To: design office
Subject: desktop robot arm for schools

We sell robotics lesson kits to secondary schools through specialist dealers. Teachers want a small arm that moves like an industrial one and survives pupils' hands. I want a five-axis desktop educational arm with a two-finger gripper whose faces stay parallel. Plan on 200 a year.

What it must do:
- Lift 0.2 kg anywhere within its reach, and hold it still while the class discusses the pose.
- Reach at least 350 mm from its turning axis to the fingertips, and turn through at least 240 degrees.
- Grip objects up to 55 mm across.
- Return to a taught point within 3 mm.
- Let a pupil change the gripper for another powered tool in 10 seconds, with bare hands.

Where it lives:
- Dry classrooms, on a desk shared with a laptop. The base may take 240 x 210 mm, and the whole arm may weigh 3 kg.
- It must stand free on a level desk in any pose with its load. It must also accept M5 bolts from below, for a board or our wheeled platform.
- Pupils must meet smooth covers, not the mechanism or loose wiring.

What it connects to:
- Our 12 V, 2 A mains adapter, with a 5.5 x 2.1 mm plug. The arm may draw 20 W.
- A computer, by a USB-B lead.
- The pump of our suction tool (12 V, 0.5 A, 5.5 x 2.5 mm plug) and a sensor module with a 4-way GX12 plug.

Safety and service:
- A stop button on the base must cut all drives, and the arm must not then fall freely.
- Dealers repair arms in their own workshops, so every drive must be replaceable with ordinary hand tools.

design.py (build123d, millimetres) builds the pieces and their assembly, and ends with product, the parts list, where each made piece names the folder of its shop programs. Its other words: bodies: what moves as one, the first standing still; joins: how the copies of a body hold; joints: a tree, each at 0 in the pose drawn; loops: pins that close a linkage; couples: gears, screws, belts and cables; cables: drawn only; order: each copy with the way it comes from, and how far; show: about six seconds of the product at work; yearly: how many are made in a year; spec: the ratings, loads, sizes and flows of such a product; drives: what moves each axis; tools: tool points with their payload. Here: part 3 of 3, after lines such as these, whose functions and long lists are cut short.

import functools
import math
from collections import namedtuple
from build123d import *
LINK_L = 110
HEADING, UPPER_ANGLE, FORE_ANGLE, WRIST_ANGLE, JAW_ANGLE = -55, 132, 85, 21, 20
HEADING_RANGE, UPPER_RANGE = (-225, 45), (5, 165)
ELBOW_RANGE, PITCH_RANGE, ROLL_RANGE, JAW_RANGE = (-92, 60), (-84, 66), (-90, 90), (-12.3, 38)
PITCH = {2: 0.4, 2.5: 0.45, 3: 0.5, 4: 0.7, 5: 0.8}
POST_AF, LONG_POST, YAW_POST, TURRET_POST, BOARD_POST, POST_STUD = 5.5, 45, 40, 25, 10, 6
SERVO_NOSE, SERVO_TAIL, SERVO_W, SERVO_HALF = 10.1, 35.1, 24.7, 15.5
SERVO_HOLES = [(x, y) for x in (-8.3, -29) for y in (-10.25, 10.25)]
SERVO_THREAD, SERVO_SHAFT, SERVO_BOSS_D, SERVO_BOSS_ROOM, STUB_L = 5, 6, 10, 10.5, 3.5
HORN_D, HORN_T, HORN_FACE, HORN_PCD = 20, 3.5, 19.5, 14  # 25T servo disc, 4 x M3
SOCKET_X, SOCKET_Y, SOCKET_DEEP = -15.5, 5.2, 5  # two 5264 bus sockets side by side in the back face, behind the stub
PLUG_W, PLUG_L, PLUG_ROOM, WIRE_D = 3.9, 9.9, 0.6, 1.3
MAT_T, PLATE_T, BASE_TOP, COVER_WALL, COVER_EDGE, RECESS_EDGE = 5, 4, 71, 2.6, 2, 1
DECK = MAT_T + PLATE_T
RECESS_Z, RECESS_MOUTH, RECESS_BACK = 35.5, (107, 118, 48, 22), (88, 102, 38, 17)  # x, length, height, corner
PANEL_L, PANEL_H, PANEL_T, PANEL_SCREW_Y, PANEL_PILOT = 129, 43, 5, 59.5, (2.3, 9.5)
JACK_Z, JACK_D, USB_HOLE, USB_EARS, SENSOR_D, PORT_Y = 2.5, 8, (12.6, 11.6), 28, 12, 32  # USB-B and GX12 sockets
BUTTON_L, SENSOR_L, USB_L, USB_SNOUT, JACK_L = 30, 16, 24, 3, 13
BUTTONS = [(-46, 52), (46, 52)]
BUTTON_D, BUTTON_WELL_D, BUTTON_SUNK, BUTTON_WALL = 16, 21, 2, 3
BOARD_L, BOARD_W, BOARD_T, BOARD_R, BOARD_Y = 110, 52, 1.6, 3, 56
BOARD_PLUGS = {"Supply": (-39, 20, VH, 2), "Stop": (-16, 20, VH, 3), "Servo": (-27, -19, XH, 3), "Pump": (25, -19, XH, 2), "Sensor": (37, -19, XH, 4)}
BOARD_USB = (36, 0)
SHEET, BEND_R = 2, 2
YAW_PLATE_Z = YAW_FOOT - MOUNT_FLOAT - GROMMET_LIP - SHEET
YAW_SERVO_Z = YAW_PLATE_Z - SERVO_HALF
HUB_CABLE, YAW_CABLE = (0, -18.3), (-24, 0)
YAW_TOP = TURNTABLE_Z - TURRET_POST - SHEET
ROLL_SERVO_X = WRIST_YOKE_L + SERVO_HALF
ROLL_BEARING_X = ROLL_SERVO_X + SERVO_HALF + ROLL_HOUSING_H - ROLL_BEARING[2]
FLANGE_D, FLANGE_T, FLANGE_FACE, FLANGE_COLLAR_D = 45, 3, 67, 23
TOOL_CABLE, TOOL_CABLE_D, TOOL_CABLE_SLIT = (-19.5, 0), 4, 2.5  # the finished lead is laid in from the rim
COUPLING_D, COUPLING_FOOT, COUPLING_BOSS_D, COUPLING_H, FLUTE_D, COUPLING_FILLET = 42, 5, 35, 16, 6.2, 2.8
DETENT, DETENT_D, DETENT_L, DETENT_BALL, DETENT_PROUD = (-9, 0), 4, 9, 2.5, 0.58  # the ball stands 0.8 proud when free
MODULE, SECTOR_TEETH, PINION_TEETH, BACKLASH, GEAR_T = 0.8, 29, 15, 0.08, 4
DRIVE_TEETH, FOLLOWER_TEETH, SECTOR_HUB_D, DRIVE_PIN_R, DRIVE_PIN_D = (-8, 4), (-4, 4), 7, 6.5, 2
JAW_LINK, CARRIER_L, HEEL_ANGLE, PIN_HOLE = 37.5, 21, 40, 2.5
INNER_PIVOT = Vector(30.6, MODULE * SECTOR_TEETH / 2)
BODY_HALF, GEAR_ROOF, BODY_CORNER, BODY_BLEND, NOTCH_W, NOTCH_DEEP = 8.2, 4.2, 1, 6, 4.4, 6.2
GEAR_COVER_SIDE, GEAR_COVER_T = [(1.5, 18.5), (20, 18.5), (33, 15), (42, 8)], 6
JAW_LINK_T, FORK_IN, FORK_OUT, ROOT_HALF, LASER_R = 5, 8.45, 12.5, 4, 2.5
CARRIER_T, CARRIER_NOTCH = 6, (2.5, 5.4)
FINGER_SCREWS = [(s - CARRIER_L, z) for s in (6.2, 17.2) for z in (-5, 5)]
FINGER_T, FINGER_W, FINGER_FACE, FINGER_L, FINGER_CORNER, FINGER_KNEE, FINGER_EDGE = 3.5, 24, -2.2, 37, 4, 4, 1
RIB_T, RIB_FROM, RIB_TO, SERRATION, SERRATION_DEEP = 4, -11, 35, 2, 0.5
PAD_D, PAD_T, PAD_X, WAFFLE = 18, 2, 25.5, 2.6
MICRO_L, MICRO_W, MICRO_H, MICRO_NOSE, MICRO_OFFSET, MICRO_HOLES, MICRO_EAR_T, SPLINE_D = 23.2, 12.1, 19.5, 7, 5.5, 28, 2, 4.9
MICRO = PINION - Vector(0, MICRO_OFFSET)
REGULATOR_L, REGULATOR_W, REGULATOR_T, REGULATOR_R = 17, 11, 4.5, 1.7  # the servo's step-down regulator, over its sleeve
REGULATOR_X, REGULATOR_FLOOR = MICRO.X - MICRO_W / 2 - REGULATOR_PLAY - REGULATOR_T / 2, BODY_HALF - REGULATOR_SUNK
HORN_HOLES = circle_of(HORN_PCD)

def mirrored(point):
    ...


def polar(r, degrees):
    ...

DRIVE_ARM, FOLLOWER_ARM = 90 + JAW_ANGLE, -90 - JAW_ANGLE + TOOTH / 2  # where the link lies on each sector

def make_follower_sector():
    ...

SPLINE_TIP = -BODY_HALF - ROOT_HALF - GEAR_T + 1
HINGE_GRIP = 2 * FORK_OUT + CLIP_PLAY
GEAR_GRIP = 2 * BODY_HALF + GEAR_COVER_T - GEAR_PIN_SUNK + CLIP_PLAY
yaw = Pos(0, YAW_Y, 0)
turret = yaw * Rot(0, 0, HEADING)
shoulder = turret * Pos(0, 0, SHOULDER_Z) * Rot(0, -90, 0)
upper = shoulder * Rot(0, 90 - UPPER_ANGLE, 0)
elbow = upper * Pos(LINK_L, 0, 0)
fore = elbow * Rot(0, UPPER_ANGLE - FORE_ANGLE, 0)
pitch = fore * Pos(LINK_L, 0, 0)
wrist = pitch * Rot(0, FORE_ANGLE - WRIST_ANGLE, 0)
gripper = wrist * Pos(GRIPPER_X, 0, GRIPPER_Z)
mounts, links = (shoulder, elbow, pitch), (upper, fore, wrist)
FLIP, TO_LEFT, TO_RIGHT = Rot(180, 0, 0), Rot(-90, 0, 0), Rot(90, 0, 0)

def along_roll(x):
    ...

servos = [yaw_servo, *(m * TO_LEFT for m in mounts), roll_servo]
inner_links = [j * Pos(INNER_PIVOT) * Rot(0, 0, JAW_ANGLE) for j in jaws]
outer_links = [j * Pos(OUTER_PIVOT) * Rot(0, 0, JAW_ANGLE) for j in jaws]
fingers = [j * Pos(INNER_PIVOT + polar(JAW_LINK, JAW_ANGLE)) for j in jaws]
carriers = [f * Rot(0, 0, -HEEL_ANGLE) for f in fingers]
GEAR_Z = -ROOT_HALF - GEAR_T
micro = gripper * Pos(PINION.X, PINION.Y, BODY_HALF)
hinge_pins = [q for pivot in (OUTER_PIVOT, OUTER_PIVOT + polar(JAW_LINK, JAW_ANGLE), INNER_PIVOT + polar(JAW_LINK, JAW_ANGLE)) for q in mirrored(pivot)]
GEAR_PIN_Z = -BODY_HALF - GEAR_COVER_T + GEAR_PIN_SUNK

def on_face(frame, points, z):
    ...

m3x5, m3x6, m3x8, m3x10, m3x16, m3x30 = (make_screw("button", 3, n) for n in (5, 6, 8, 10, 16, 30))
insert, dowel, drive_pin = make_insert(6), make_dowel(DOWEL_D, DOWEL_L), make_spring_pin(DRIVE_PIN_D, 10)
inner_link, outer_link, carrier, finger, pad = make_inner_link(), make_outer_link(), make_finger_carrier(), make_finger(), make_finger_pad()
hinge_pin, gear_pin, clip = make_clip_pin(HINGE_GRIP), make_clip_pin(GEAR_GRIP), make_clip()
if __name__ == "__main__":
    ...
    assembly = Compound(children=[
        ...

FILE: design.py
        gripper * Pos(INNER_PIVOT.X, -INNER_PIVOT.Y, GEAR_Z) * Rot(0, 0, -JAW_ANGLE - FOLLOWER_ARM) * make_follower_sector(),  # Follower sector-1
        *[q * drive_pin for q in on_face(gripper, mirrored(INNER_PIVOT + polar(DRIVE_PIN_R, JAW_ANGLE)), GEAR_Z + 0.2)],  # Drive pin
        *[q * inner_link for q in inner_links],  # Inner link
        *[q * outer_link for q in outer_links],  # Outer link
        *[q * carrier for q in carriers],  # Finger carrier
        *[q * finger for q in fingers],  # Finger
        *[q * Pos(x, CARRIER_T / 2 + FINGER_T, z) * TO_LEFT * m3x8 for q in carriers for x, z in FINGER_SCREWS],  # Finger screw
        *[q * Pos(PAD_X, FINGER_FACE + SERRATION_DEEP + 0.1, 0) * TO_RIGHT * pad for q in fingers],  # Finger pad
        *[q * hinge_pin for q in on_face(gripper, hinge_pins, -FORK_OUT)],  # Hinge pin
        *[q * gear_pin for q in on_face(gripper, mirrored(INNER_PIVOT), GEAR_PIN_Z)],  # Gear pin
        *[q * clip for q in on_face(gripper, hinge_pins, HINGE_GRIP - FORK_OUT) + on_face(gripper, mirrored(INNER_PIVOT), GEAR_PIN_Z + GEAR_GRIP)],  # Pin clip
    ])


# ================================================================ product
def spot(frame, *xyz):
    return [round(v, 3) for v in (frame * Pos(*xyz)).position]


def way(frame, *xyz):
    return [round(v, 5) for v in ((frame * Pos(*xyz)).position - frame.position).normalized()]


def of(piece, *numbers):
    return [f"{piece}-{n}" for n in numbers]


def run(piece, low, high):
    return of(piece, *range(low, high + 1))


def put(copies, direction, travel=40, **more):
    return {**first(copies), "from": direction, "travel": travel, **more}


def first(copies, **more):
    return {"put": [copies] if isinstance(copies, str) else copies, **more}


def female(d, points, top, depth):
    return [{"male": False, "d": d, "pitch": PITCH[d], "from": [x, y, top], "to": [x, y, top - depth]} for x, y in points]


def fine(male, d, start_z, end_z):
    return [{"male": male, "d": d, "pitch": 1, "from": [0, 0, start_z], "to": [0, 0, end_z]}]


def made(folder, material, finish):
    return {"folder": folder, "material": material, "finish": finish}


def post(length):
    return {"bought": f"hexagon spacer M3 x {length}, female-female, aluminium", "material": "aluminium 6061-T6", "finish": "aluminium",
            "grams": round(0.052 * length, 1), "threads": female(3, [(0, 0)], length, length)}


def bus_servo(name, grams):
    case_threads = female(2, SERVO_HOLES, SERVO_HALF, SERVO_THREAD) + female(2, SERVO_HOLES, -SERVO_HALF, -SERVO_THREAD)
    return ({"bought": name, "material": "PA6-GF30", "finish": BLACK, "grams": grams - 5, "threads": case_threads},
            {"bought": name, "material": "aluminium 6061-T6", "finish": "aluminium", "grams": 5, "threads": female(3, HORN_HOLES, HORN_FACE, HORN_T)})


def hinge(name, on, moves, frame, axis, ends=None, drawn=0):
    return {"name": name, "type": "hinge", "on": on, "moves": moves, "at": spot(frame, 0, 0, 0), "axis": way(frame, *axis),
            **({"range": [end - drawn for end in ends]} if ends else {})}


def wire(d, colour, bodies, corners):
    """Straight runs, with a bend of three and a half diameters at each corner."""
    runs = [(b - a).normalized() for a, b in zip(corners, corners[1:])]
    r, marks = 3.5 * d, [(bodies[0], corners[0], runs[0])]
    for body, corner, before, after in zip(bodies[1:], corners[1:], runs, runs[1:]):
        half = math.radians(before.get_angle(after)) / 2
        crown = corner + (after - before).normalized() * r * (1 / math.cos(half) - 1)
        marks += [(body, corner - before * r * math.tan(half), before), (body, crown, (before + after).normalized()), (body, corner + after * r * math.tan(half), after)]
    marks.append((bodies[-1], corners[-1], runs[-1]))
    return {"d": d, "finish": colour + " rubber", "through": [[body, [round(v, 3) for v in point], [round(v, 4) for v in heading]] for body, point, heading in marks]}


def lead(d, colours, across, *stretches):
    """Wires side by side along stretches of (body, frame, corners); across holds the axes that they lie along at its two ends."""
    bodies, corners = zip(*[(body, (frame * Pos(point)).position) for body, frame, points in stretches for point in points])
    runs = [(b - a).normalized() for a, b in zip(corners, corners[1:])]
    start, end = (Vector(way(stretches[k][1], *across[k])) for k in (0, -1))

    def mitres(twist):
        flat = start
        yield flat
        for k, (before, after) in enumerate(zip(runs, runs[1:] + runs[-1:])):
            flat, normal = flat.rotate(Axis((0, 0, 0), before), twist / (len(runs) - 3) if 0 < k < len(runs) - 2 else 0), (before + after).normalized()
            yield flat - before * flat.dot(normal) / before.dot(normal)
            flat -= normal * 2 * flat.dot(normal)

    if len(colours) == 1:
        return [wire(d, colours[0], bodies, corners)]
    lands = list(mitres(0))[-1]
    twist = math.degrees(math.atan(lands.cross(end).dot(runs[-1]) / (lands.dot(end) + 1e-9)))
    return [wire(d, colour, bodies, [c + m * (k - (len(colours) - 1) / 2) * 1.1 * d for c, m in zip(corners, mitres(twist))]) for k, colour in enumerate(colours)]


def socket(x, sign):
    """Out of a pitch servo's front (-1) or back (1) plug, to where its lead turns along the cradle; x is the servo's axis on the link."""
    return [(x + SOCKET_X, -IN_PLUG, sign * SOCKET_Y), (x + SOCKET_X, -LOOP, sign * SOCKET_Y)]


def by_cheek(*corners):
    """(x, z) of a link, between its frame and the right cheek."""
    return [(x, -LOOP, z) for x, z in corners]


def header(name, height, pin=0):
    x, y, series, _ = BOARD_PLUGS[name]
    return [(x + pin * series.pitch, y + BOARD_Y, z) for z in (DECK + BOARD_POST + BOARD_T + series.mated - 0.3, height)]


def board_plug(name):
    _, _, series, ways = BOARD_PLUGS[name]
    kind = f"JST {series.name}, {ways}-way, {series.amps} A"
    return {f"{name} header": {"bought": f"keyed board header {kind}", "material": "PA6", "finish": WHITE, "grams": round(0.06 * series.pitch * ways, 1)},
            f"{name} plug": {"bought": f"keyed plug {kind}, crimped on its lead", "material": "PA6", "finish": WHITE, "grams": round(0.05 * series.pitch * ways, 1)}}


WHITE, ORANGE, BLACK, ANODISED = "#e6e6e4 plastic", "#ff5a1a plastic", "#1b1b1d plastic", "#17181c anodised"
BAR, BENDING, UP, DOWN = "aluminium 6061-T6", "aluminium 5052-H32", [0, 0, 1], [0, 0, -1]
SERVO = bus_servo("serial bus servo 12 V, 30 kg cm stall, 45 rpm, 345:1 steel gears, 12-bit magnetic encoder, with 25T horn", 58)
STRONG_SERVO = bus_servo("serial bus servo 12 V, 50 kg cm stall, 45 rpm, 345:1 steel gears, 12-bit magnetic encoder, with 25T horn", 75)
MICRO_SERVO = "micro bus servo 6 V, 6 kg cm stall at 1.3 A, 60 rpm, metal gears, 12-bit magnetic encoder"
REGULATOR = "step-down regulator module (micro BEC), 7 to 28 V in, 6 V 2 A out, with current and heat limit, in shrink sleeve, with leads"
PLUNGER = "spring ball plunger M4 x 9, ball 2.5, stroke 0.8, 8.5 to 14 N, with locking patch"
BUTTON = {"bought": "latching push button switch 16 mm, changeover contact, stainless, 24 V 5 A", "material": "stainless steel 304", "finish": "#4a4b4d paint", "grams": 13, "threads": fine(True, BUTTON_D, 0, -14)}
LEFT, RIGHT = way(turret, 0, 1, 0), way(turret, 0, -1, 0)
AHEAD, BEHIND, ABOVE, BELOW = (way(wrist, *v) for v in ((1, 0, 0), (-1, 0, 0), (0, 0, 1), (0, 0, -1)))
CASES, HORNS = ([f"Servo {part}-1", f"Shoulder servo {part}-1", f"Elbow servo {part}-1", *run(f"Servo {part}", 2, 3)] for part in ("case", "horn"))
SIDES = ("left", "right")


def servo_screws(k):
    """The screws of servo k (1 to 4): on the horn's side, then on the back."""
    return run("Servo screw", 8 * k - 3, 8 * k), run("Servo screw", 8 * k + 1, 8 * k + 4)


def plugs(k):
    return of("Bus plug", 2 * k + 1, 2 * k + 2)


def cradle_set(k):
    return [f"Cradle-{k}", *run("Cradle screw", 4 * k - 3, 4 * k), CASES[k], *sum(servo_screws(k), []), *plugs(k)]


def fork_set(k, name):
    return [HORNS[k], f"Idler bush-{k}", *run("Horn screw", 4 * k - 3, 4 * k), *run("Cheek screw", 2 * k - 1, 2 * k),
            *(f"{name} shell {s}-1" for s in SIDES), f"Shell screw-{k}", f"Shell insert-{k}", f"Shell dowel-{k}"]


def frame_set(k):
    return [f"Yoke-{k}", *run("Link post", 4 * k - 3, 4 * k), *run("Yoke screw", 4 * k - 3, 4 * k)]


def plug_steps(k):
    return [put(plugs(k), way(servos[k], 0, 0, -1), 10)]


def servo_steps(k):
    nose = way(mounts[k - 1], 1, 0, 0)
    return [put(f"Cradle-{k}", nose), put(run("Cradle screw", 4 * k - 3, 4 * k), nose, 50), put([CASES[k], HORNS[k]], nose, 50),
            put(servo_screws(k)[0], LEFT), put(servo_screws(k)[1], RIGHT)]


def fork_steps(k, group):
    return [put("@" + group, way(links[k - 1], 1, 0, 0), 60), put(f"Idler bush-{k}", RIGHT), put(run("Horn screw", 4 * k - 3, 4 * k), LEFT)]


def link_steps(k, group):
    along = way(links[k - 1], 1, 0, 0)
    steps = [first(f"Yoke-{k}"), put(run("Link post", 4 * k - 3, 4 * k), along), put(run("Yoke screw", 4 * k - 3, 4 * k), [-v for v in along], 50), *servo_steps(k + 1), *plug_steps(k + 1)]
    return [{"group": group, "steps": steps}, *fork_steps(k, group)]


def shell_steps(k, name, cap):
    left = [first(f"{name} shell left-1"), put(f"Shell insert-{k}", RIGHT), put(f"Shell dowel-{k}", RIGHT), *([put("Lug insert-1", LEFT)] if k == 3 else [])]
    return [{"group": f"{name} left half", "steps": left}, put(f"@{name} left half", LEFT, 60), put(f"{name} shell right-1", RIGHT, 60),
            put(f"Cheek screw-{2 * k - 1}", LEFT), put([f"Cheek screw-{2 * k}", f"Shell screw-{k}"], RIGHT),
            put(f"{cap} cap-1", LEFT), put(f"{cap} cap-2", RIGHT)]


def finger_steps(k, outward):
    sign = 3 - 2 * k
    return [{"group": f"finger {k}", "steps": [first(f"Finger carrier-{k}"), put(f"Finger-{k}", way(carriers[k - 1], 0, 1, 0)),
                                               put(run("Finger screw", 4 * k - 3, 4 * k), way(carriers[k - 1], 0, 1, 0)), put(f"Finger pad-{k}", [-v for v in outward])]},
            put(f"Outer link-{k}", outward), put(f"@finger {k}", way(gripper, 1, sign * 0.6, 0), 60)]


IN_PLUG, LOOP = SERVO_HALF - 0.3, SERVO_HALF + 4.5
X, Y, Z, ROOM = (1, 0, 0), (0, 1, 0), (0, 0, 1), Pos(0, 0, 0)
BUS = ("red", "black", "white")
POWER_D, THIN_D, USB_D = 1.6, 0.9, 3.2
(POWER_X, BUTTON_Y), (STOP_X, _) = BUTTONS
TERMINAL_Z, INLET_Z, PORT_X = BASE_TOP - BUTTON_SUNK - BUTTON_L + 0.3, RECESS_Z + JACK_Z, RECESS_BACK[0] + 0.3
YAW_PLUG_Z, YAW_LOW_Z, YAW_LOOP_Z = YAW_SERVO_Z - IN_PLUG, YAW_SERVO_Z - LOOP, YAW_PLATE_Z + SHEET + 4.6
ROLL_PLUG_X, ROLL_LOOP_X, ROLL_SIDE = ROLL_SERVO_X - IN_PLUG, ROLL_SERVO_X - LOOP, 17.3
PADS_Z, MICRO_LEAD_Z, MICRO_LEAD_X = -BODY_HALF - GEAR_COVER_T - 0.3, REGULATOR_FLOOR + REGULATOR_L + 4, MICRO.X - MICRO_W / 2 + 0.3
FEED_X, FEED_Y, DATA_X, DATA_Y = 5, -0.5, 3.6, 1  # the gripper's supply pair, and its data wire, which passes behind the regulator
ROUND_THE_FRONT = [*socket(0, -1), *by_cheek((-26.1, -SOCKET_Y), (-26.1, -17.3))]
SLACK = [*by_cheek((36, -15.5), (36, 14), (48.2, 14), (48.2, -7), (66, -7), (66, SOCKET_Y)), *socket(LINK_L, 1)[::-1]]

# Electrics
#   12 V inlet, 2 A from the mains adapter: DC jack-1, power button, header J1, 2.5 A fuse, reverse diode, surge diode
#   12 V servo rail: from the inlet through the stop button on header J2 and a shunt; Stop cuts every drive and the pump, and puts 1 ohm across the rail
#     Relay-1 joins the rail to the stop button while there is power, and to the same 1 ohm when there is none
#     its coil lies ahead of the reverse diode, which is in series, so that the sinking arm can't hold it in
#     the servos have no brakes: back-driven, they feed that resistor, which slows the arm as it sinks; there is no fan
#     the servos chop their current, so that at full reach with the payload they draw 1.5 A together (shoulder 11 W, elbow 4 W, wrist 2 W)
#     the controller reads the shunt and slows the move from 1.8 A on, which leaves the shoulder about 2.6 N m there; the drives' peaks are the servos' own stall torques
#     adapter and fuse give less than the 3 A that the weakest plug bears
#   5 V logic, 0.3 A: the regulator on the controller module, or USB; a diode keeps USB off the servo rail, and a capacitor bridges the rail's dips
#   yaw, shoulder, elbow, pitch and roll servos: driver and encoder in each case; one three-wire bus from header J3, chained from plug to plug
#   6 V gripper rail, 2 A: Gripper regulator-1, fed from the 12 V servo rail through the spring contacts of the coupling, of which two are ground
#   gripper servo, 6 V, 1.3 A at stall: supply and ground from the regulator, the bus's data wire straight from the contacts; its address tells the controller which tool is fitted
#     pad connector, regulator and servo are soldered into one loom, which is laid into the notch from behind
#   vacuum pump, 12 V 0.5 A: Pump jack-1, header J4, switched by Q1
#   sensor module: 5 V and I2C, sensor socket, header J5
#   each lead across a joint has a free loop for the joint's whole range, and goes in with its plugs on
#   the cover's leads lie in loops, long enough to plug them in while it stands on its back edge behind the plate
cables = [
    *lead(POWER_D, ["red"], [X], ("base", ROOM, [(JACK_L - PORT_X, 1.5, INLET_Z), (-58, 1.5, INLET_Z), (-52, 26, 32), (POWER_X - 3, BUTTON_Y, 32), (POWER_X - 3, BUTTON_Y, TERMINAL_Z)])),
    *lead(POWER_D, ["red"], [X], ("base", ROOM, [*header("Supply", 46, 0.5), (-59, 64, 46), (-63, 26, 14), (-63, -56, 14), (-43, -56, 14), (-43, 16, 14), (POWER_X + 3, 30, 32),
                                                 (POWER_X + 3, BUTTON_Y, 32), (POWER_X + 3, BUTTON_Y, TERMINAL_Z)])),
    *lead(POWER_D, ["black"], [X], ("base", ROOM, [*header("Supply", 43.5, -0.5), (-63, 68, 43.5), (-67, 26, 14), (-67, -62, 14), (-53, -62, 20), (-53, -1.5, INLET_Z - 2), (-66, -1.5, INLET_Z),
                                                   (JACK_L - PORT_X, -1.5, INLET_Z)])),
    *lead(POWER_D, ["black", "red", "red"], [X, X], ("base", ROOM, [*header("Stop", 52), (-16, 52, 52), (62, 22, 58), (62, -60, 58), (62, -60, 46), (62, -8, 50), (STOP_X, 18, 40), (STOP_X, 34, 31), (STOP_X, BUTTON_Y, 31),
                                                                   (STOP_X, BUTTON_Y, TERMINAL_Z)])),
    *lead(WIRE_D, ["red", "black"], [X, Z], ("base", ROOM, [*header("Pump", 38), (34, 24, 38), (35, 4, 26), (35, -76, 26), (58, -76, RECESS_Z), (58, -PORT_Y, RECESS_Z), (PORT_X - JACK_L, -PORT_Y, RECESS_Z)])),
    *lead(THIN_D, ["red", "black", "white", "yellow"], [X, Z], ("base", ROOM, [*header("Sensor", 36), (39, 22, 35), (41, 4, 21), (41, -60, 21), (52, -60, 23), (52, 14, 23), (58, PORT_Y, RECESS_Z),
                                                                              (PORT_X - SENSOR_L, PORT_Y, RECESS_Z)])),
    *lead(USB_D, ["black"], [X], ("base", ROOM, [(PORT_X - PANEL_T - USB_L, 0, RECESS_Z), (46, 0, RECESS_Z), (46, -68, 14), (72, -56, 14), (72, 28, 18), (72, BOARD_Y, 24), (BOARD_USB[0], BOARD_Y, 24)])),
    *lead(WIRE_D, BUS, [X, X], ("base", ROOM, header("Servo", 38)),
          ("base", yaw, [(-14, 19, 38), (19, 17, 34), (19, -28, 28), (19, -28, YAW_LOW_Z), (SOCKET_Y, -28, YAW_LOW_Z), (SOCKET_Y, SOCKET_X, YAW_LOW_Z), (SOCKET_Y, SOCKET_X, YAW_PLUG_Z)])),
    *lead(WIRE_D, BUS, [X, Z], ("base", yaw, [(-SOCKET_Y, SOCKET_X, YAW_PLUG_Z), (-SOCKET_Y, SOCKET_X, YAW_LOW_Z), (-SOCKET_Y, -28, YAW_LOW_Z), (-18, -28, YAW_LOW_Z), (-18, -28, 24), (*YAW_CABLE, 32),
                                         (*YAW_CABLE, YAW_LOOP_Z), (-20, 19, YAW_LOOP_Z), (-6, 28, YAW_LOOP_Z), (8, 28, YAW_LOOP_Z), (8, 15.5, YAW_LOOP_Z), (-8, 15.5, YAW_LOOP_Z), (-17, 3, YAW_LOOP_Z)]),
          ("turret", turret, [(*HUB_CABLE, YAW_LOOP_Z), (*HUB_CABLE, 74), (-SOCKET_Y, -LOOP, 88)]), ("turret", shoulder, socket(0, 1)[::-1])),
    *lead(WIRE_D, BUS, [Z, Z], ("turret", shoulder, ROUND_THE_FRONT), ("upper arm", upper, by_cheek((-8.6, -15.5)) + SLACK)),
    *lead(WIRE_D, BUS, [Z, Z], ("upper arm", elbow, ROUND_THE_FRONT), ("forearm", fore, by_cheek((9, -15.5)) + SLACK)),
    *lead(WIRE_D, BUS, [Z, Y], ("forearm", pitch, [*socket(0, -1), *by_cheek((-26.1, -SOCKET_Y), (-26.1, -18)), (-34, -6, -18), (-28, 10, -19)]),
          ("wrist", wrist, [(ROLL_LOOP_X - 3, -SOCKET_Y, -28), (ROLL_LOOP_X, -SOCKET_Y, SOCKET_X), (ROLL_PLUG_X, -SOCKET_Y, SOCKET_X)])),
    *lead(THIN_D, BUS, [Y, Y], ("wrist", wrist, [(ROLL_PLUG_X, SOCKET_Y, SOCKET_X), (ROLL_LOOP_X, SOCKET_Y, SOCKET_X), (ROLL_LOOP_X, SOCKET_Y, -24), (ROLL_LOOP_X, ROLL_SIDE, -24), (27, ROLL_SIDE, -24),
                                                 (27, ROLL_SIDE, -34), (36, ROLL_SIDE, -34), (36, ROLL_SIDE, -4), (45, ROLL_SIDE, -4), (46, ROLL_SIDE, -21), (56.8, ROLL_SIDE, -21)]),
          ("hand", wrist, [(56.8, 0, TOOL_CABLE[0]), (FLANGE_FACE + COUPLING_FOOT + 0.3, 0, TOOL_CABLE[0])])),
    *lead(THIN_D, ["red", "black"], [Y], ("hand", gripper, [(FEED_X, FEED_Y, PADS_Z), (FEED_X, FEED_Y, REGULATOR_FLOOR + 0.3)])),
    *lead(THIN_D, ["red", "black"], [Y], ("hand", gripper, [(FEED_X, FEED_Y, REGULATOR_FLOOR + REGULATOR_L - 0.3), (FEED_X, FEED_Y, MICRO_LEAD_Z), (MICRO_LEAD_X, FEED_Y, MICRO_LEAD_Z)])),
    *lead(THIN_D, ["white"], [Y], ("hand", gripper, [(DATA_X, DATA_Y, PADS_Z), (DATA_X, DATA_Y, MICRO_LEAD_Z), (MICRO_LEAD_X, DATA_Y, MICRO_LEAD_Z)])),
]

product = {
    "name": "Five-axis desktop educational robot arm with parallel gripper",
    "yearly": 200,
    "pieces": {
        "Base plate": made("base_plate", "mild steel S235", "#141416 paint"),
        "Base mat": made("base_mat", "foam", "black rubber"),
        "Base cover": made("base_cover", "PETG", WHITE),
        "Power panel": made("power_panel", "acrylic", "#333436 plastic"),
        "Port panel": made("port_panel", "acrylic", "#333436 plastic"),
        "Button plate": made("button_plate", "acrylic", BLACK),
        "Port plate": made("port_plate", "acrylic", BLACK),
        "Controller board": made("controller_board", "FR4", "green"),
        "Yaw plate": made("yaw_plate", BENDING, "aluminium"),
        "Yaw housing": made("yaw_housing", BAR, "aluminium"),
        "Bearing retainer": made("bearing_retainer", BENDING, "aluminium"),
        "Yaw hub": made("yaw_hub", BAR, "aluminium"),
        "Hub clamp": made("hub_clamp", BENDING, "aluminium"),
        "Turntable": made("turntable", BAR, "aluminium"),
        "Dome": made("dome", "PETG", WHITE),
        "Cradle": made("cradle", BENDING, ANODISED),
        "Yoke": made("yoke", BENDING, ANODISED),
        "Wrist yoke": made("wrist_yoke", BENDING, ANODISED),
        **{f"{name} shell {s}": made(f"{name.lower()}_shell_{s}", "PETG", WHITE) for name in ("Upper", "Forearm", "Wrist") for s in SIDES},
        **{f"{name} cap": made(f"{name.lower()}_cap", "PETG", ORANGE) for name in ("Shoulder", "Elbow", "Wrist")},
        "Roll housing": made("roll_housing", BAR, "aluminium"),
        "Roll flange": made("roll_flange", BAR, ANODISED),
        "Coupling": made("coupling", BAR, ANODISED),
        "Dovetail slide": made("dovetail_slide", BAR, ANODISED),
        "Tool plate": made("tool_plate", "aluminium 6063-T6", "aluminium"),
        "Gripper body": made("gripper_body", BAR, "aluminium"),
        "Gear cover": made("gear_cover", BAR, "aluminium"),
        "Inner link": made("inner_link", BAR, "aluminium"),
        "Outer link": made("outer_link", BAR, "aluminium"),
        "Finger carrier": made("finger_carrier", BAR, "aluminium"),
        "Drive sector": made("drive_sector", "stainless steel 304", "steel"),
        "Follower sector": made("follower_sector", "stainless steel 304", "steel"),
        "Finger": made("finger", "PETG", ORANGE),
        "Servo hood": made("servo_hood", "PETG", ORANGE),
        "Servo case": SERVO[0], "Servo horn": SERVO[1], **{f"{joint} servo {part}": unit for joint in ("Shoulder", "Elbow") for part, unit in zip(("case", "horn"), STRONG_SERVO)},
        "Gripper servo case": {"bought": MICRO_SERVO, "material": "aluminium 6061-T6", "finish": BLACK, "grams": 19},
        "Gripper servo spline": {"bought": MICRO_SERVO, "material": "steel C45", "finish": "steel", "grams": 1.5, "threads": female(2, [(0, 0)], SPLINE_TIP, -6)},
        "Gripper regulator": {"bought": REGULATOR, "material": "FR4", "finish": BLACK, "grams": 2},
        "Servo pinion": {"bought": "servo pinion, module 0.8, 15 teeth, 25T spline bore", "material": "steel C45", "finish": "steel", "grams": 3},
        "Bus plug": {"bought": "keyed plug 5264, 3-way, 3 A, crimped on its lead", "material": "PA6", "finish": BLACK, "grams": 0.3},
        **{piece: part for name in BOARD_PLUGS for piece, part in board_plug(name).items()},
        "Relay": {"bought": "board relay, 12 V 30 mA coil, changeover contact 10 A", "material": "PBT-GF30", "finish": BLACK, "grams": 10},
        "Idler bush": {"bought": "flanged plain bush 6 x 8 x 6, flange 12 x 1, self-lubricating polymer", "material": "acetal (POM)", "finish": "#3b3c3e plastic", "grams": 0.3},
        # each bearing is two plain rings, without balls and seals
        "Yaw bearing outer": {"bought": "deep groove ball bearing 6810-2RS, 50 x 65 x 7", "material": "bearing steel 100Cr6", "finish": "steel", "grams": 32},
        "Yaw bearing inner": {"bought": "deep groove ball bearing 6810-2RS, 50 x 65 x 7", "material": "bearing steel 100Cr6", "finish": "steel", "grams": 20},
        "Roll bearing outer": {"bought": "BEARING 6804"}, "Roll bearing inner": {"bought": "BEARING 6804"},
        "Cover post": post(LONG_POST), "Link post": post(LONG_POST), "Yaw post": post(YAW_POST), "Board post": post(BOARD_POST),
        "Turret post": {"bought": "hexagon spacer M3 x 25, male-female, brass", "material": "brass C360", "finish": "brass", "grams": 5.4,
                        "threads": female(3, [(0, 0)], TURRET_POST, 8) + [{"male": True, "d": 3, "pitch": 0.5, "from": [0, 0, 0], "to": [0, 0, -POST_STUD]}]},
        "Power button": BUTTON, "Stop button": BUTTON,
        "Button nut": {"bought": "panel nut M16 x 1", "material": "brass C360", "finish": "nickel", "grams": 2.4, "threads": fine(False, BUTTON_D, 0, 2.5)},
        "DC jack": {"bought": "JACK 5.5x2.1", "finish": "blackened steel"},
        "Pump jack": {"bought": "panel DC socket 5.5 x 2.5, M8 x 1, 3 A", "material": "brass C360", "finish": "blackened steel", "grams": 4, "threads": fine(True, JACK_D, 0, -8)},
        "Jack nut": {"bought": "panel nut M8 x 1", "material": "brass C360", "finish": "nickel", "grams": 0.6, "threads": fine(False, JACK_D, 0, 2)},
        "Sensor socket": {"bought": "panel socket GX12, 4-way", "material": "zinc", "finish": "nickel", "grams": 7, "threads": fine(True, SENSOR_D, 0, -9)},
        "Sensor nut": {"bought": "panel nut M12 x 1", "material": "brass C360", "finish": "nickel", "grams": 1.7, "threads": fine(False, SENSOR_D, 0, 2.5)},
        "USB socket": {"bought": "USB-B panel socket with lead and micro-USB plug", "material": "PVC", "finish": BLACK, "grams": 16, "threads": female(3, [(-USB_EARS / 2, 0), (USB_EARS / 2, 0)], 0, 6.5)},
        "Detent body": {"bought": PLUNGER, "material": "stainless steel 303", "finish": "steel", "grams": 0.5, "threads": [{"male": True, "d": DETENT_D, "pitch": PITCH[DETENT_D], "from": [0, 0, 0], "to": [0, 0, -DETENT_L]}]},
        "Detent ball": {"bought": PLUNGER, "material": "stainless steel 420", "finish": "steel", "grams": 0.06},
        "Contact block": {"bought": "spring-pin connector, 4-way, 3 A, right-angle, with ears", "material": "PBT-GF30", "finish": BLACK, "grams": 2},
        "Contact pads": {"bought": "pad connector for spring pins, 4-way, 3 A, right-angle, with ears", "material": "PBT-GF30", "finish": BLACK, "grams": 1.6},
        "Grommet": {"bought": "rubber grommet for a 14 mm hole in 2 mm sheet, 11 mm bore", "material": "rubber", "finish": "black rubber", "grams": 0.4},
        "Mount grommet": {"bought": "rubber grommet for a 9 mm hole in 2 mm sheet, 6 mm bore, 70 Shore A", "material": "rubber", "finish": "black rubber", "grams": 0.2},
        "Cable bush": {"bought": "slit rubber cable bush for an 11 mm hole, 5 mm long", "material": "rubber", "finish": "black rubber", "grams": 0.2},
        "Long cable bush": {"bought": "slit rubber cable bush for an 11 mm hole, 12 mm long", "material": "rubber", "finish": "black rubber", "grams": 0.4},
        "Cable bush sleeve": {"bought": "silicone sleeve 4 x 3, 8 mm long", "material": "silicone", "finish": "black rubber", "grams": 0.06},
        "Finger pad": {"bought": "self-adhesive anti-slip pad 18 x 2, waffle face", "material": "rubber", "finish": "black rubber", "grams": 0.6},
        "Hinge pin": {"bought": "headed pin 2.5 x 25 with clip groove, stainless", "material": "stainless steel 303", "finish": "steel", "grams": 1.1},
        "Gear pin": {"bought": "headed pin 2.5 x 21 with clip groove, stainless", "material": "stainless steel 303", "finish": "blackened steel", "grams": 1},
        "Pin clip": {"bought": "DIN6799 1.9", "finish": "blackened steel"},
        "Drive pin": {"bought": "coiled spring pin ISO 8750 2 x 10", "material": "stainless steel 420", "finish": "steel", "grams": 0.16},
        "Shell dowel": {"bought": "ISO2338 3x12"},
        "Shell insert": {"bought": "INSERT M3x6"}, "Lug insert": {"bought": "INSERT M3x4"},
        **{f"{name} screw": {"bought": "ISO10642 M3x8"} for name in ("Plate", "Slide", "Body")},
        **{f"{name} screw": {"bought": "ISO7380 M3x8"} for name in ("Cover", "Dome", "Cradle", "Yoke")},
        **{f"{name} screw": {"bought": "ISO7380 M3x5"} for name in ("Horn", "Cheek")},
        **{f"{name} screw": {"bought": "ISO7380 M3x6"} for name in ("Board", "Hub")},
        **{f"{name} screw": {"bought": "ISO7045 M2x6"} for name in ("Servo", "Contact", "Pads", "Ear", "Pinion", "Hood")},
        "Turntable screw": {"bought": "ISO7380 M3x10"}, "USB screw": {"bought": "ISO7380 M3x10"},
        "Flange screw": {"bought": "ISO7380 M3x16"}, "Yaw screw": {"bought": "ISO7380 M3x30"},
        "Shell screw": {"bought": "ISO7045 M3x25", "finish": "blackened steel"}, "Panel screw": {"bought": "TAPPING 2.9x13"},
        "Coupling screw": {"bought": "ISO4762 M2.5x8"}, "Gear cover screw": {"bought": "ISO4762 M2.5x8"},
        "Finger screw": {"bought": "ISO7380 M3x8", "finish": "zinc steel"},
    },
    "bodies": {
        "base": ["Base plate-1"],
        "turret": [HORNS[0], "Yaw bearing inner-1", "Yaw hub-1", "Hub clamp-1", *run("Hub screw", 1, 4), *run("Turret post", 1, 4), "Turntable-1", "Cable bush-1", "Long cable bush-1",
                   *run("Turntable screw", 1, 4), "Dome-1", *run("Dome screw", 1, 2), *cradle_set(1)],
        "upper arm": [*fork_set(1, "Upper"), *frame_set(1), *run("Shoulder cap", 1, 2), *cradle_set(2)],
        "forearm": [*fork_set(2, "Forearm"), *frame_set(2), *run("Elbow cap", 1, 2), *cradle_set(3)],
        "wrist": [*fork_set(3, "Wrist"), "Wrist yoke-1", *run("Wrist cap", 1, 2), "Lug insert-1", CASES[4], *sum(servo_screws(4), []), *plugs(4), "Roll housing-1", "Roll bearing outer-1"],
        # the gripper pulls off along its dovetail; fitted, it counts as one body with the coupling
        "hand": [HORNS[4], "Roll bearing inner-1", "Roll flange-1", *run("Flange screw", 1, 4), "Coupling-1", "Cable bush sleeve-1", *run("Coupling screw", 1, 4), "Detent body-1", "Detent ball-1",
                 "Contact block-1", *run("Contact screw", 1, 2), "Dovetail slide-1", "Tool plate-1", *run("Slide screw", 1, 2), *run("Body screw", 1, 2), "Contact pads-1", *run("Pads screw", 1, 2),
                 "Gripper body-1", "Gear cover-1", *run("Gear cover screw", 1, 2), "Gripper servo case-1", *run("Ear screw", 1, 2), "Gripper regulator-1", "Servo hood-1", *run("Hood screw", 1, 2),
                 *run("Hinge pin", 1, 2), *run("Gear pin", 1, 2), *of("Pin clip", 1, 2, 7, 8)],
        "pinion": ["Gripper servo spline-1", "Servo pinion-1", "Pinion screw-1"],
        **{f"{s} inner link": [f"Inner link-{k}", f"{gear} sector-1", f"Drive pin-{k}"] for k, s, gear in ((1, "left", "Drive"), (2, "right", "Follower"))},
        **{f"{s} outer link": [f"Outer link-{k}"] for k, s in enumerate(SIDES, 1)},
        **{f"{s} finger": [f"Finger carrier-{k}", f"Finger-{k}", f"Finger pad-{k}", *run("Finger screw", 4 * k - 3, 4 * k), *of("Hinge pin", k + 2, k + 4), *of("Pin clip", k + 2, k + 4)]
           for k, s in enumerate(SIDES, 1)},
    },

    "joins": [
        ["Base mat-1", "Base plate-1", "glue"], *([copy, "Base cover-1", "glue"] for copy in [*run("Button plate", 1, 2), "Port plate-1"]),
        *([f"{name} header-1", "Controller board-1", "solder"] for name in BOARD_PLUGS), ["Relay-1", "Controller board-1", "solder"],
        ["Yaw bearing outer-1", "Yaw housing-1", "press"], ["Yaw bearing inner-1", "Yaw hub-1", "press"],
        ["Roll bearing inner-1", "Roll flange-1", "press"],
        *([f"Idler bush-{k}", copy, "press"] for k, copy in enumerate(("Yoke-1", "Yoke-2", "Wrist yoke-1"), 1)),
        *(join for k in range(1, 5) for join in ([f"Mount grommet-{k}", "Yaw plate-1", "snap"], [f"Mount grommet-{k}", f"Yaw post-{k}", "press"])),
        # the plugs latch in their sockets and pull out by hand
        *([copy, CASES[k], "press"] for k in range(5) for copy in plugs(k)), *([f"{name} plug-1", f"{name} header-1", "press"] for name in BOARD_PLUGS),
        # the knurled inserts are melted in
        *([f"Shell insert-{k}", f"{name} shell left-1", "press"] for k, name in enumerate(("Upper", "Forearm", "Wrist"), 1)), ["Lug insert-1", "Wrist shell left-1", "press"],
        *([f"{cap} cap-{k}", f"{name} shell {s}-1", "snap"] for cap, name in (("Shoulder", "Upper"), ("Elbow", "Forearm"), ("Wrist", "Wrist")) for k, s in enumerate(SIDES, 1)),
        ["Dovetail slide-1", "Detent ball-1", "snap"],  # a sprung ball in a dimple
        ["Servo pinion-1", "Gripper servo spline-1", "press"],  # a 25T spline, drawn round, and the pinion's screw
        ["Grommet-1", "Yaw plate-1", "snap"], ["Cable bush-1", "Turntable-1", "press"], ["Long cable bush-1", "Yaw hub-1", "press"], ["Cable bush sleeve-1", "Coupling-1", "press"],
        *([f"Finger pad-{k}", f"Finger-{k}", "glue"] for k in (1, 2)),
        ["Gripper regulator-1", "Gripper body-1", "glue"],  # bedded in its seat with neutral-cure silicone, which passes its heat to the body
        *([f"Drive pin-{k}", copy, "press"] for k, gear in ((1, "Drive"), (2, "Follower")) for copy in (f"Inner link-{k}", f"{gear} sector-1")),
    ],
    "joints": [
        hinge("yaw", "base", "turret", yaw * Pos(0, 0, YAW_TOP), (0, 0, 1), HEADING_RANGE, HEADING),
        hinge("shoulder", "turret", "upper arm", upper, (0, -1, 0), UPPER_RANGE, UPPER_ANGLE),
        hinge("elbow", "upper arm", "forearm", fore, (0, -1, 0), ELBOW_RANGE, FORE_ANGLE - UPPER_ANGLE),
        hinge("wrist pitch", "forearm", "wrist", wrist, (0, -1, 0), PITCH_RANGE, WRIST_ANGLE - FORE_ANGLE),
        hinge("wrist roll", "wrist", "hand", along_roll(ROLL_BEARING_X), (0, 0, 1), ROLL_RANGE),
        hinge("grip", "hand", "left inner link", inner_links[0], (0, 0, 1), JAW_RANGE, JAW_ANGLE),
        hinge("right grip", "hand", "right inner link", inner_links[1], (0, 0, -1)),
        hinge("pinion", "hand", "pinion", micro, (0, 0, 1)),
        *(hinge(f"{s} outer link", "hand", f"{s} outer link", frame, (0, 0, 1)) for s, frame in zip(SIDES, outer_links)),
        *(hinge(f"{s} finger", f"{s} inner link", f"{s} finger", frame, (0, 0, 1)) for s, frame in zip(SIDES, fingers)),
    ],
    "loops": [{"between": [f"{s} outer link", f"{s} finger"], "at": spot(frame, JAW_LINK, 0, 0), "axis": ABOVE} for s, frame in zip(SIDES, outer_links)],
    "couples": [{"follows": "right grip", "drive": "grip", "ratio": -1, "between": ["Follower sector-1", "Drive sector-1"]},
                {"follows": "pinion", "drive": "grip", "ratio": -SECTOR_TEETH / PINION_TEETH, "between": ["Servo pinion-1", "Drive sector-1"]}],
    # each servo is rated at a third of its stall torque; the speeds are those without load, and for a plate that is bolted down
    # standing free, the controller keeps to 500 mm/s at the tool and 200 deg/s2 at the joints, and beyond 250 mm of reach to 250 mm/s and 60 deg/s2
    "drives": [
        *({"joint": joint, "by": [CASES[k], HORNS[k]], "rated": 1.6 if k in (1, 2) else 1.0, "peak": 4.9 if k in (1, 2) else 2.9, "speed": 270, "brake": False}
          for k, joint in enumerate(("yaw", "shoulder", "elbow", "wrist pitch", "wrist roll"))),
        {"joint": "grip", "by": ["Gripper servo case-1", "Gripper servo spline-1"], "rated": 0.35, "peak": 1.0, "speed": 180, "brake": False}],
    "tools": [{"on": "Finger pad-1", "at": spot(fingers[0], PAD_X, FINGER_FACE - 1, 0), "payload_kg": 0.2}],
    "cables": cables,
    # screws into metal on turret, links and hand get medium thread lock, which is kept off the plastics; the horn's screws get 0.9 N m, and the dovetail PTFE grease
    "order": [
        first("Base plate-1"),
        put(run("Cover post", 1, 4) + run("Yaw post", 1, 4) + run("Board post", 1, 4), UP), put(run("Plate screw", 1, 12), DOWN),
        {"group": "board", "steps": [first("Controller board-1"), put([*(f"{name} header-1" for name in BOARD_PLUGS), "Relay-1"], UP)]},
        put("@board", UP, 60), put(run("Board screw", 1, 4), UP),
        {"group": "yaw drive", "steps": [first([CASES[0], HORNS[0]]), put("Yaw plate-1", UP), put(["Grommet-1", *run("Mount grommet", 1, 4), *run("Servo screw", 1, 4)], UP), *plug_steps(0)]},
        put("@yaw drive", UP, 60), put("Servo plug-1", UP),
        {"group": "yaw hub", "steps": [first("Yaw hub-1"), put(["Yaw bearing outer-1", "Yaw bearing inner-1"], UP), put("Hub clamp-1", UP), put(run("Turret post", 1, 4), UP)]},
        {"group": "yaw bearing", "steps": [first("Yaw housing-1"), put("@yaw hub", UP), put("Bearing retainer-1", UP)]},
        # the hub is screwed to the horn first, and the housing is then tightened where it stands
        put("@yaw bearing", UP), put(run("Hub screw", 1, 4), UP, 60), put([*run("Yaw screw", 1, 4), "Long cable bush-1"], UP, 60),
        {"group": "power panel", "steps": [first("Power panel-1"), put("DC jack-1", [-1, 0, 0]), put("Jack nut-1", [1, 0, 0])]},
        {"group": "port panel", "steps": [first("Port panel-1"), put(["Pump jack-1", "Sensor socket-1"], [1, 0, 0]), put(["Jack nut-2", "Sensor nut-1", "USB socket-1"], [-1, 0, 0]),
                                          put(run("USB screw", 1, 2), [1, 0, 0])]},
        {"group": "cover", "steps": [first("Base cover-1"), first("@power panel", path=[[15, 0, 0], [0, 0, -70]]), put(run("Panel screw", 1, 2), [1, 0, 0], 30),
                                     first("@port panel", path=[[-15, 0, 0], [0, 0, -70]]), put(run("Panel screw", 3, 4), [-1, 0, 0], 30),
                                     put(["Power button-1", "Stop button-1", *run("Button plate", 1, 2)], UP), put(run("Button nut", 1, 2), DOWN),
                                     first("Port plate-1", path=[[0, 0, 8], [25, 0, 0]])]},
        put([f"{name} plug-1" for name in BOARD_PLUGS if name != "Servo"], UP),
        put("@cover", UP, 80), put(run("Cover screw", 1, 4), UP),
        {"group": "turntable", "steps": [first("Turntable-1"), put("Cable bush-1", DOWN)]},
        put("@turntable", UP), put(run("Turntable screw", 1, 4), UP), *servo_steps(1), *plug_steps(1), put("Dome-1", UP, 100), put(run("Dome screw", 1, 2), UP),
        *link_steps(1, "upper frame"), *link_steps(2, "forearm frame"),
        # the 6804 is pressed on by its inner ring; with the flange it slides into the housing, and comes out again after the flange's four screws
        {"group": "roll flange", "steps": [first("Roll flange-1"), put(["Roll bearing outer-1", "Roll bearing inner-1"], BEHIND)]},
        {"group": "coupling", "steps": [first("Coupling-1"), put(["Detent body-1", "Detent ball-1"], BEHIND)]},
        {"group": "wrist frame", "steps": [first("Roll housing-1"), put([CASES[4], HORNS[4]], BEHIND), put(servo_screws(4)[0], AHEAD), put("@roll flange", AHEAD), put(run("Flange screw", 1, 4), AHEAD),
                                           put("Wrist yoke-1", BEHIND), put(servo_screws(4)[1], BEHIND), put("@coupling", AHEAD), put(run("Coupling screw", 1, 4), AHEAD),
                                           put("Cable bush sleeve-1", AHEAD), put("Contact block-1", AHEAD), put(run("Contact screw", 1, 2), AHEAD), *plug_steps(4)]},
        *fork_steps(3, "wrist frame"),
        *shell_steps(1, "Upper", "Shoulder"), *shell_steps(2, "Forearm", "Elbow"), *shell_steps(3, "Wrist", "Wrist"),
        *({"group": f"{gear} link", "steps": [first(f"Inner link-{k}"), put(f"{gear} sector-1", BELOW), put(f"Drive pin-{k}", BELOW)]} for k, gear in ((1, "Drive"), (2, "Follower"))),
        {"group": "gripper", "steps": [
            first("Gripper body-1"), put(["Gripper servo case-1", "Gripper servo spline-1"], ABOVE), put("Gripper regulator-1", ABOVE), put(run("Ear screw", 1, 2), ABOVE),
            put("Servo hood-1", ABOVE), put(run("Hood screw", 1, 2), ABOVE),
            put("@Drive link", BELOW), put("@Follower link", BELOW), put("Servo pinion-1", BELOW), put("Pinion screw-1", BELOW),
            put("Gear cover-1", BELOW), put(run("Gear pin", 1, 2) + run("Gear cover screw", 1, 2), BELOW),
            *finger_steps(1, LEFT), *finger_steps(2, RIGHT), put(run("Hinge pin", 1, 6), BELOW), put(run("Pin clip", 1, 8), BEHIND, 3),
            put("Contact pads-1", BELOW), put(run("Pads screw", 1, 2), BELOW), put("Tool plate-1", BEHIND), put(run("Body screw", 1, 2), BEHIND), put("Dovetail slide-1", BEHIND), put(run("Slide screw", 1, 2), BEHIND)]},
        put("@gripper", ABOVE, 60),
        put("Base mat-1", DOWN),
    ],
    "show": [
        {"move": {"yaw": 20, "shoulder": -72, "elbow": -33, "wrist pitch": -4, "grip": 16}, "seconds": 1.5},
        {"move": {"grip": -14}, "seconds": 0.5},
        {"move": {"shoulder": -35, "elbow": -20}, "seconds": 0.9},
        {"move": {"yaw": -50, "elbow": 10, "wrist pitch": 60, "wrist roll": -60}, "seconds": 1.4},
        {"move": {"yaw": -115, "elbow": -20, "wrist pitch": -4, "wrist roll": 60}, "seconds": 1.6},
        {"move": {"shoulder": -72, "elbow": -33}, "seconds": 0.9},
        {"move": {"grip": 16}, "seconds": 0.4},
        {"move": {"yaw": 0, "shoulder": 0, "elbow": 0, "wrist pitch": 0, "wrist roll": 0, "grip": 0}, "seconds": 2},
    ],
    "spec": {"grams": 2800, "volts": 12, "watts": 20},
}
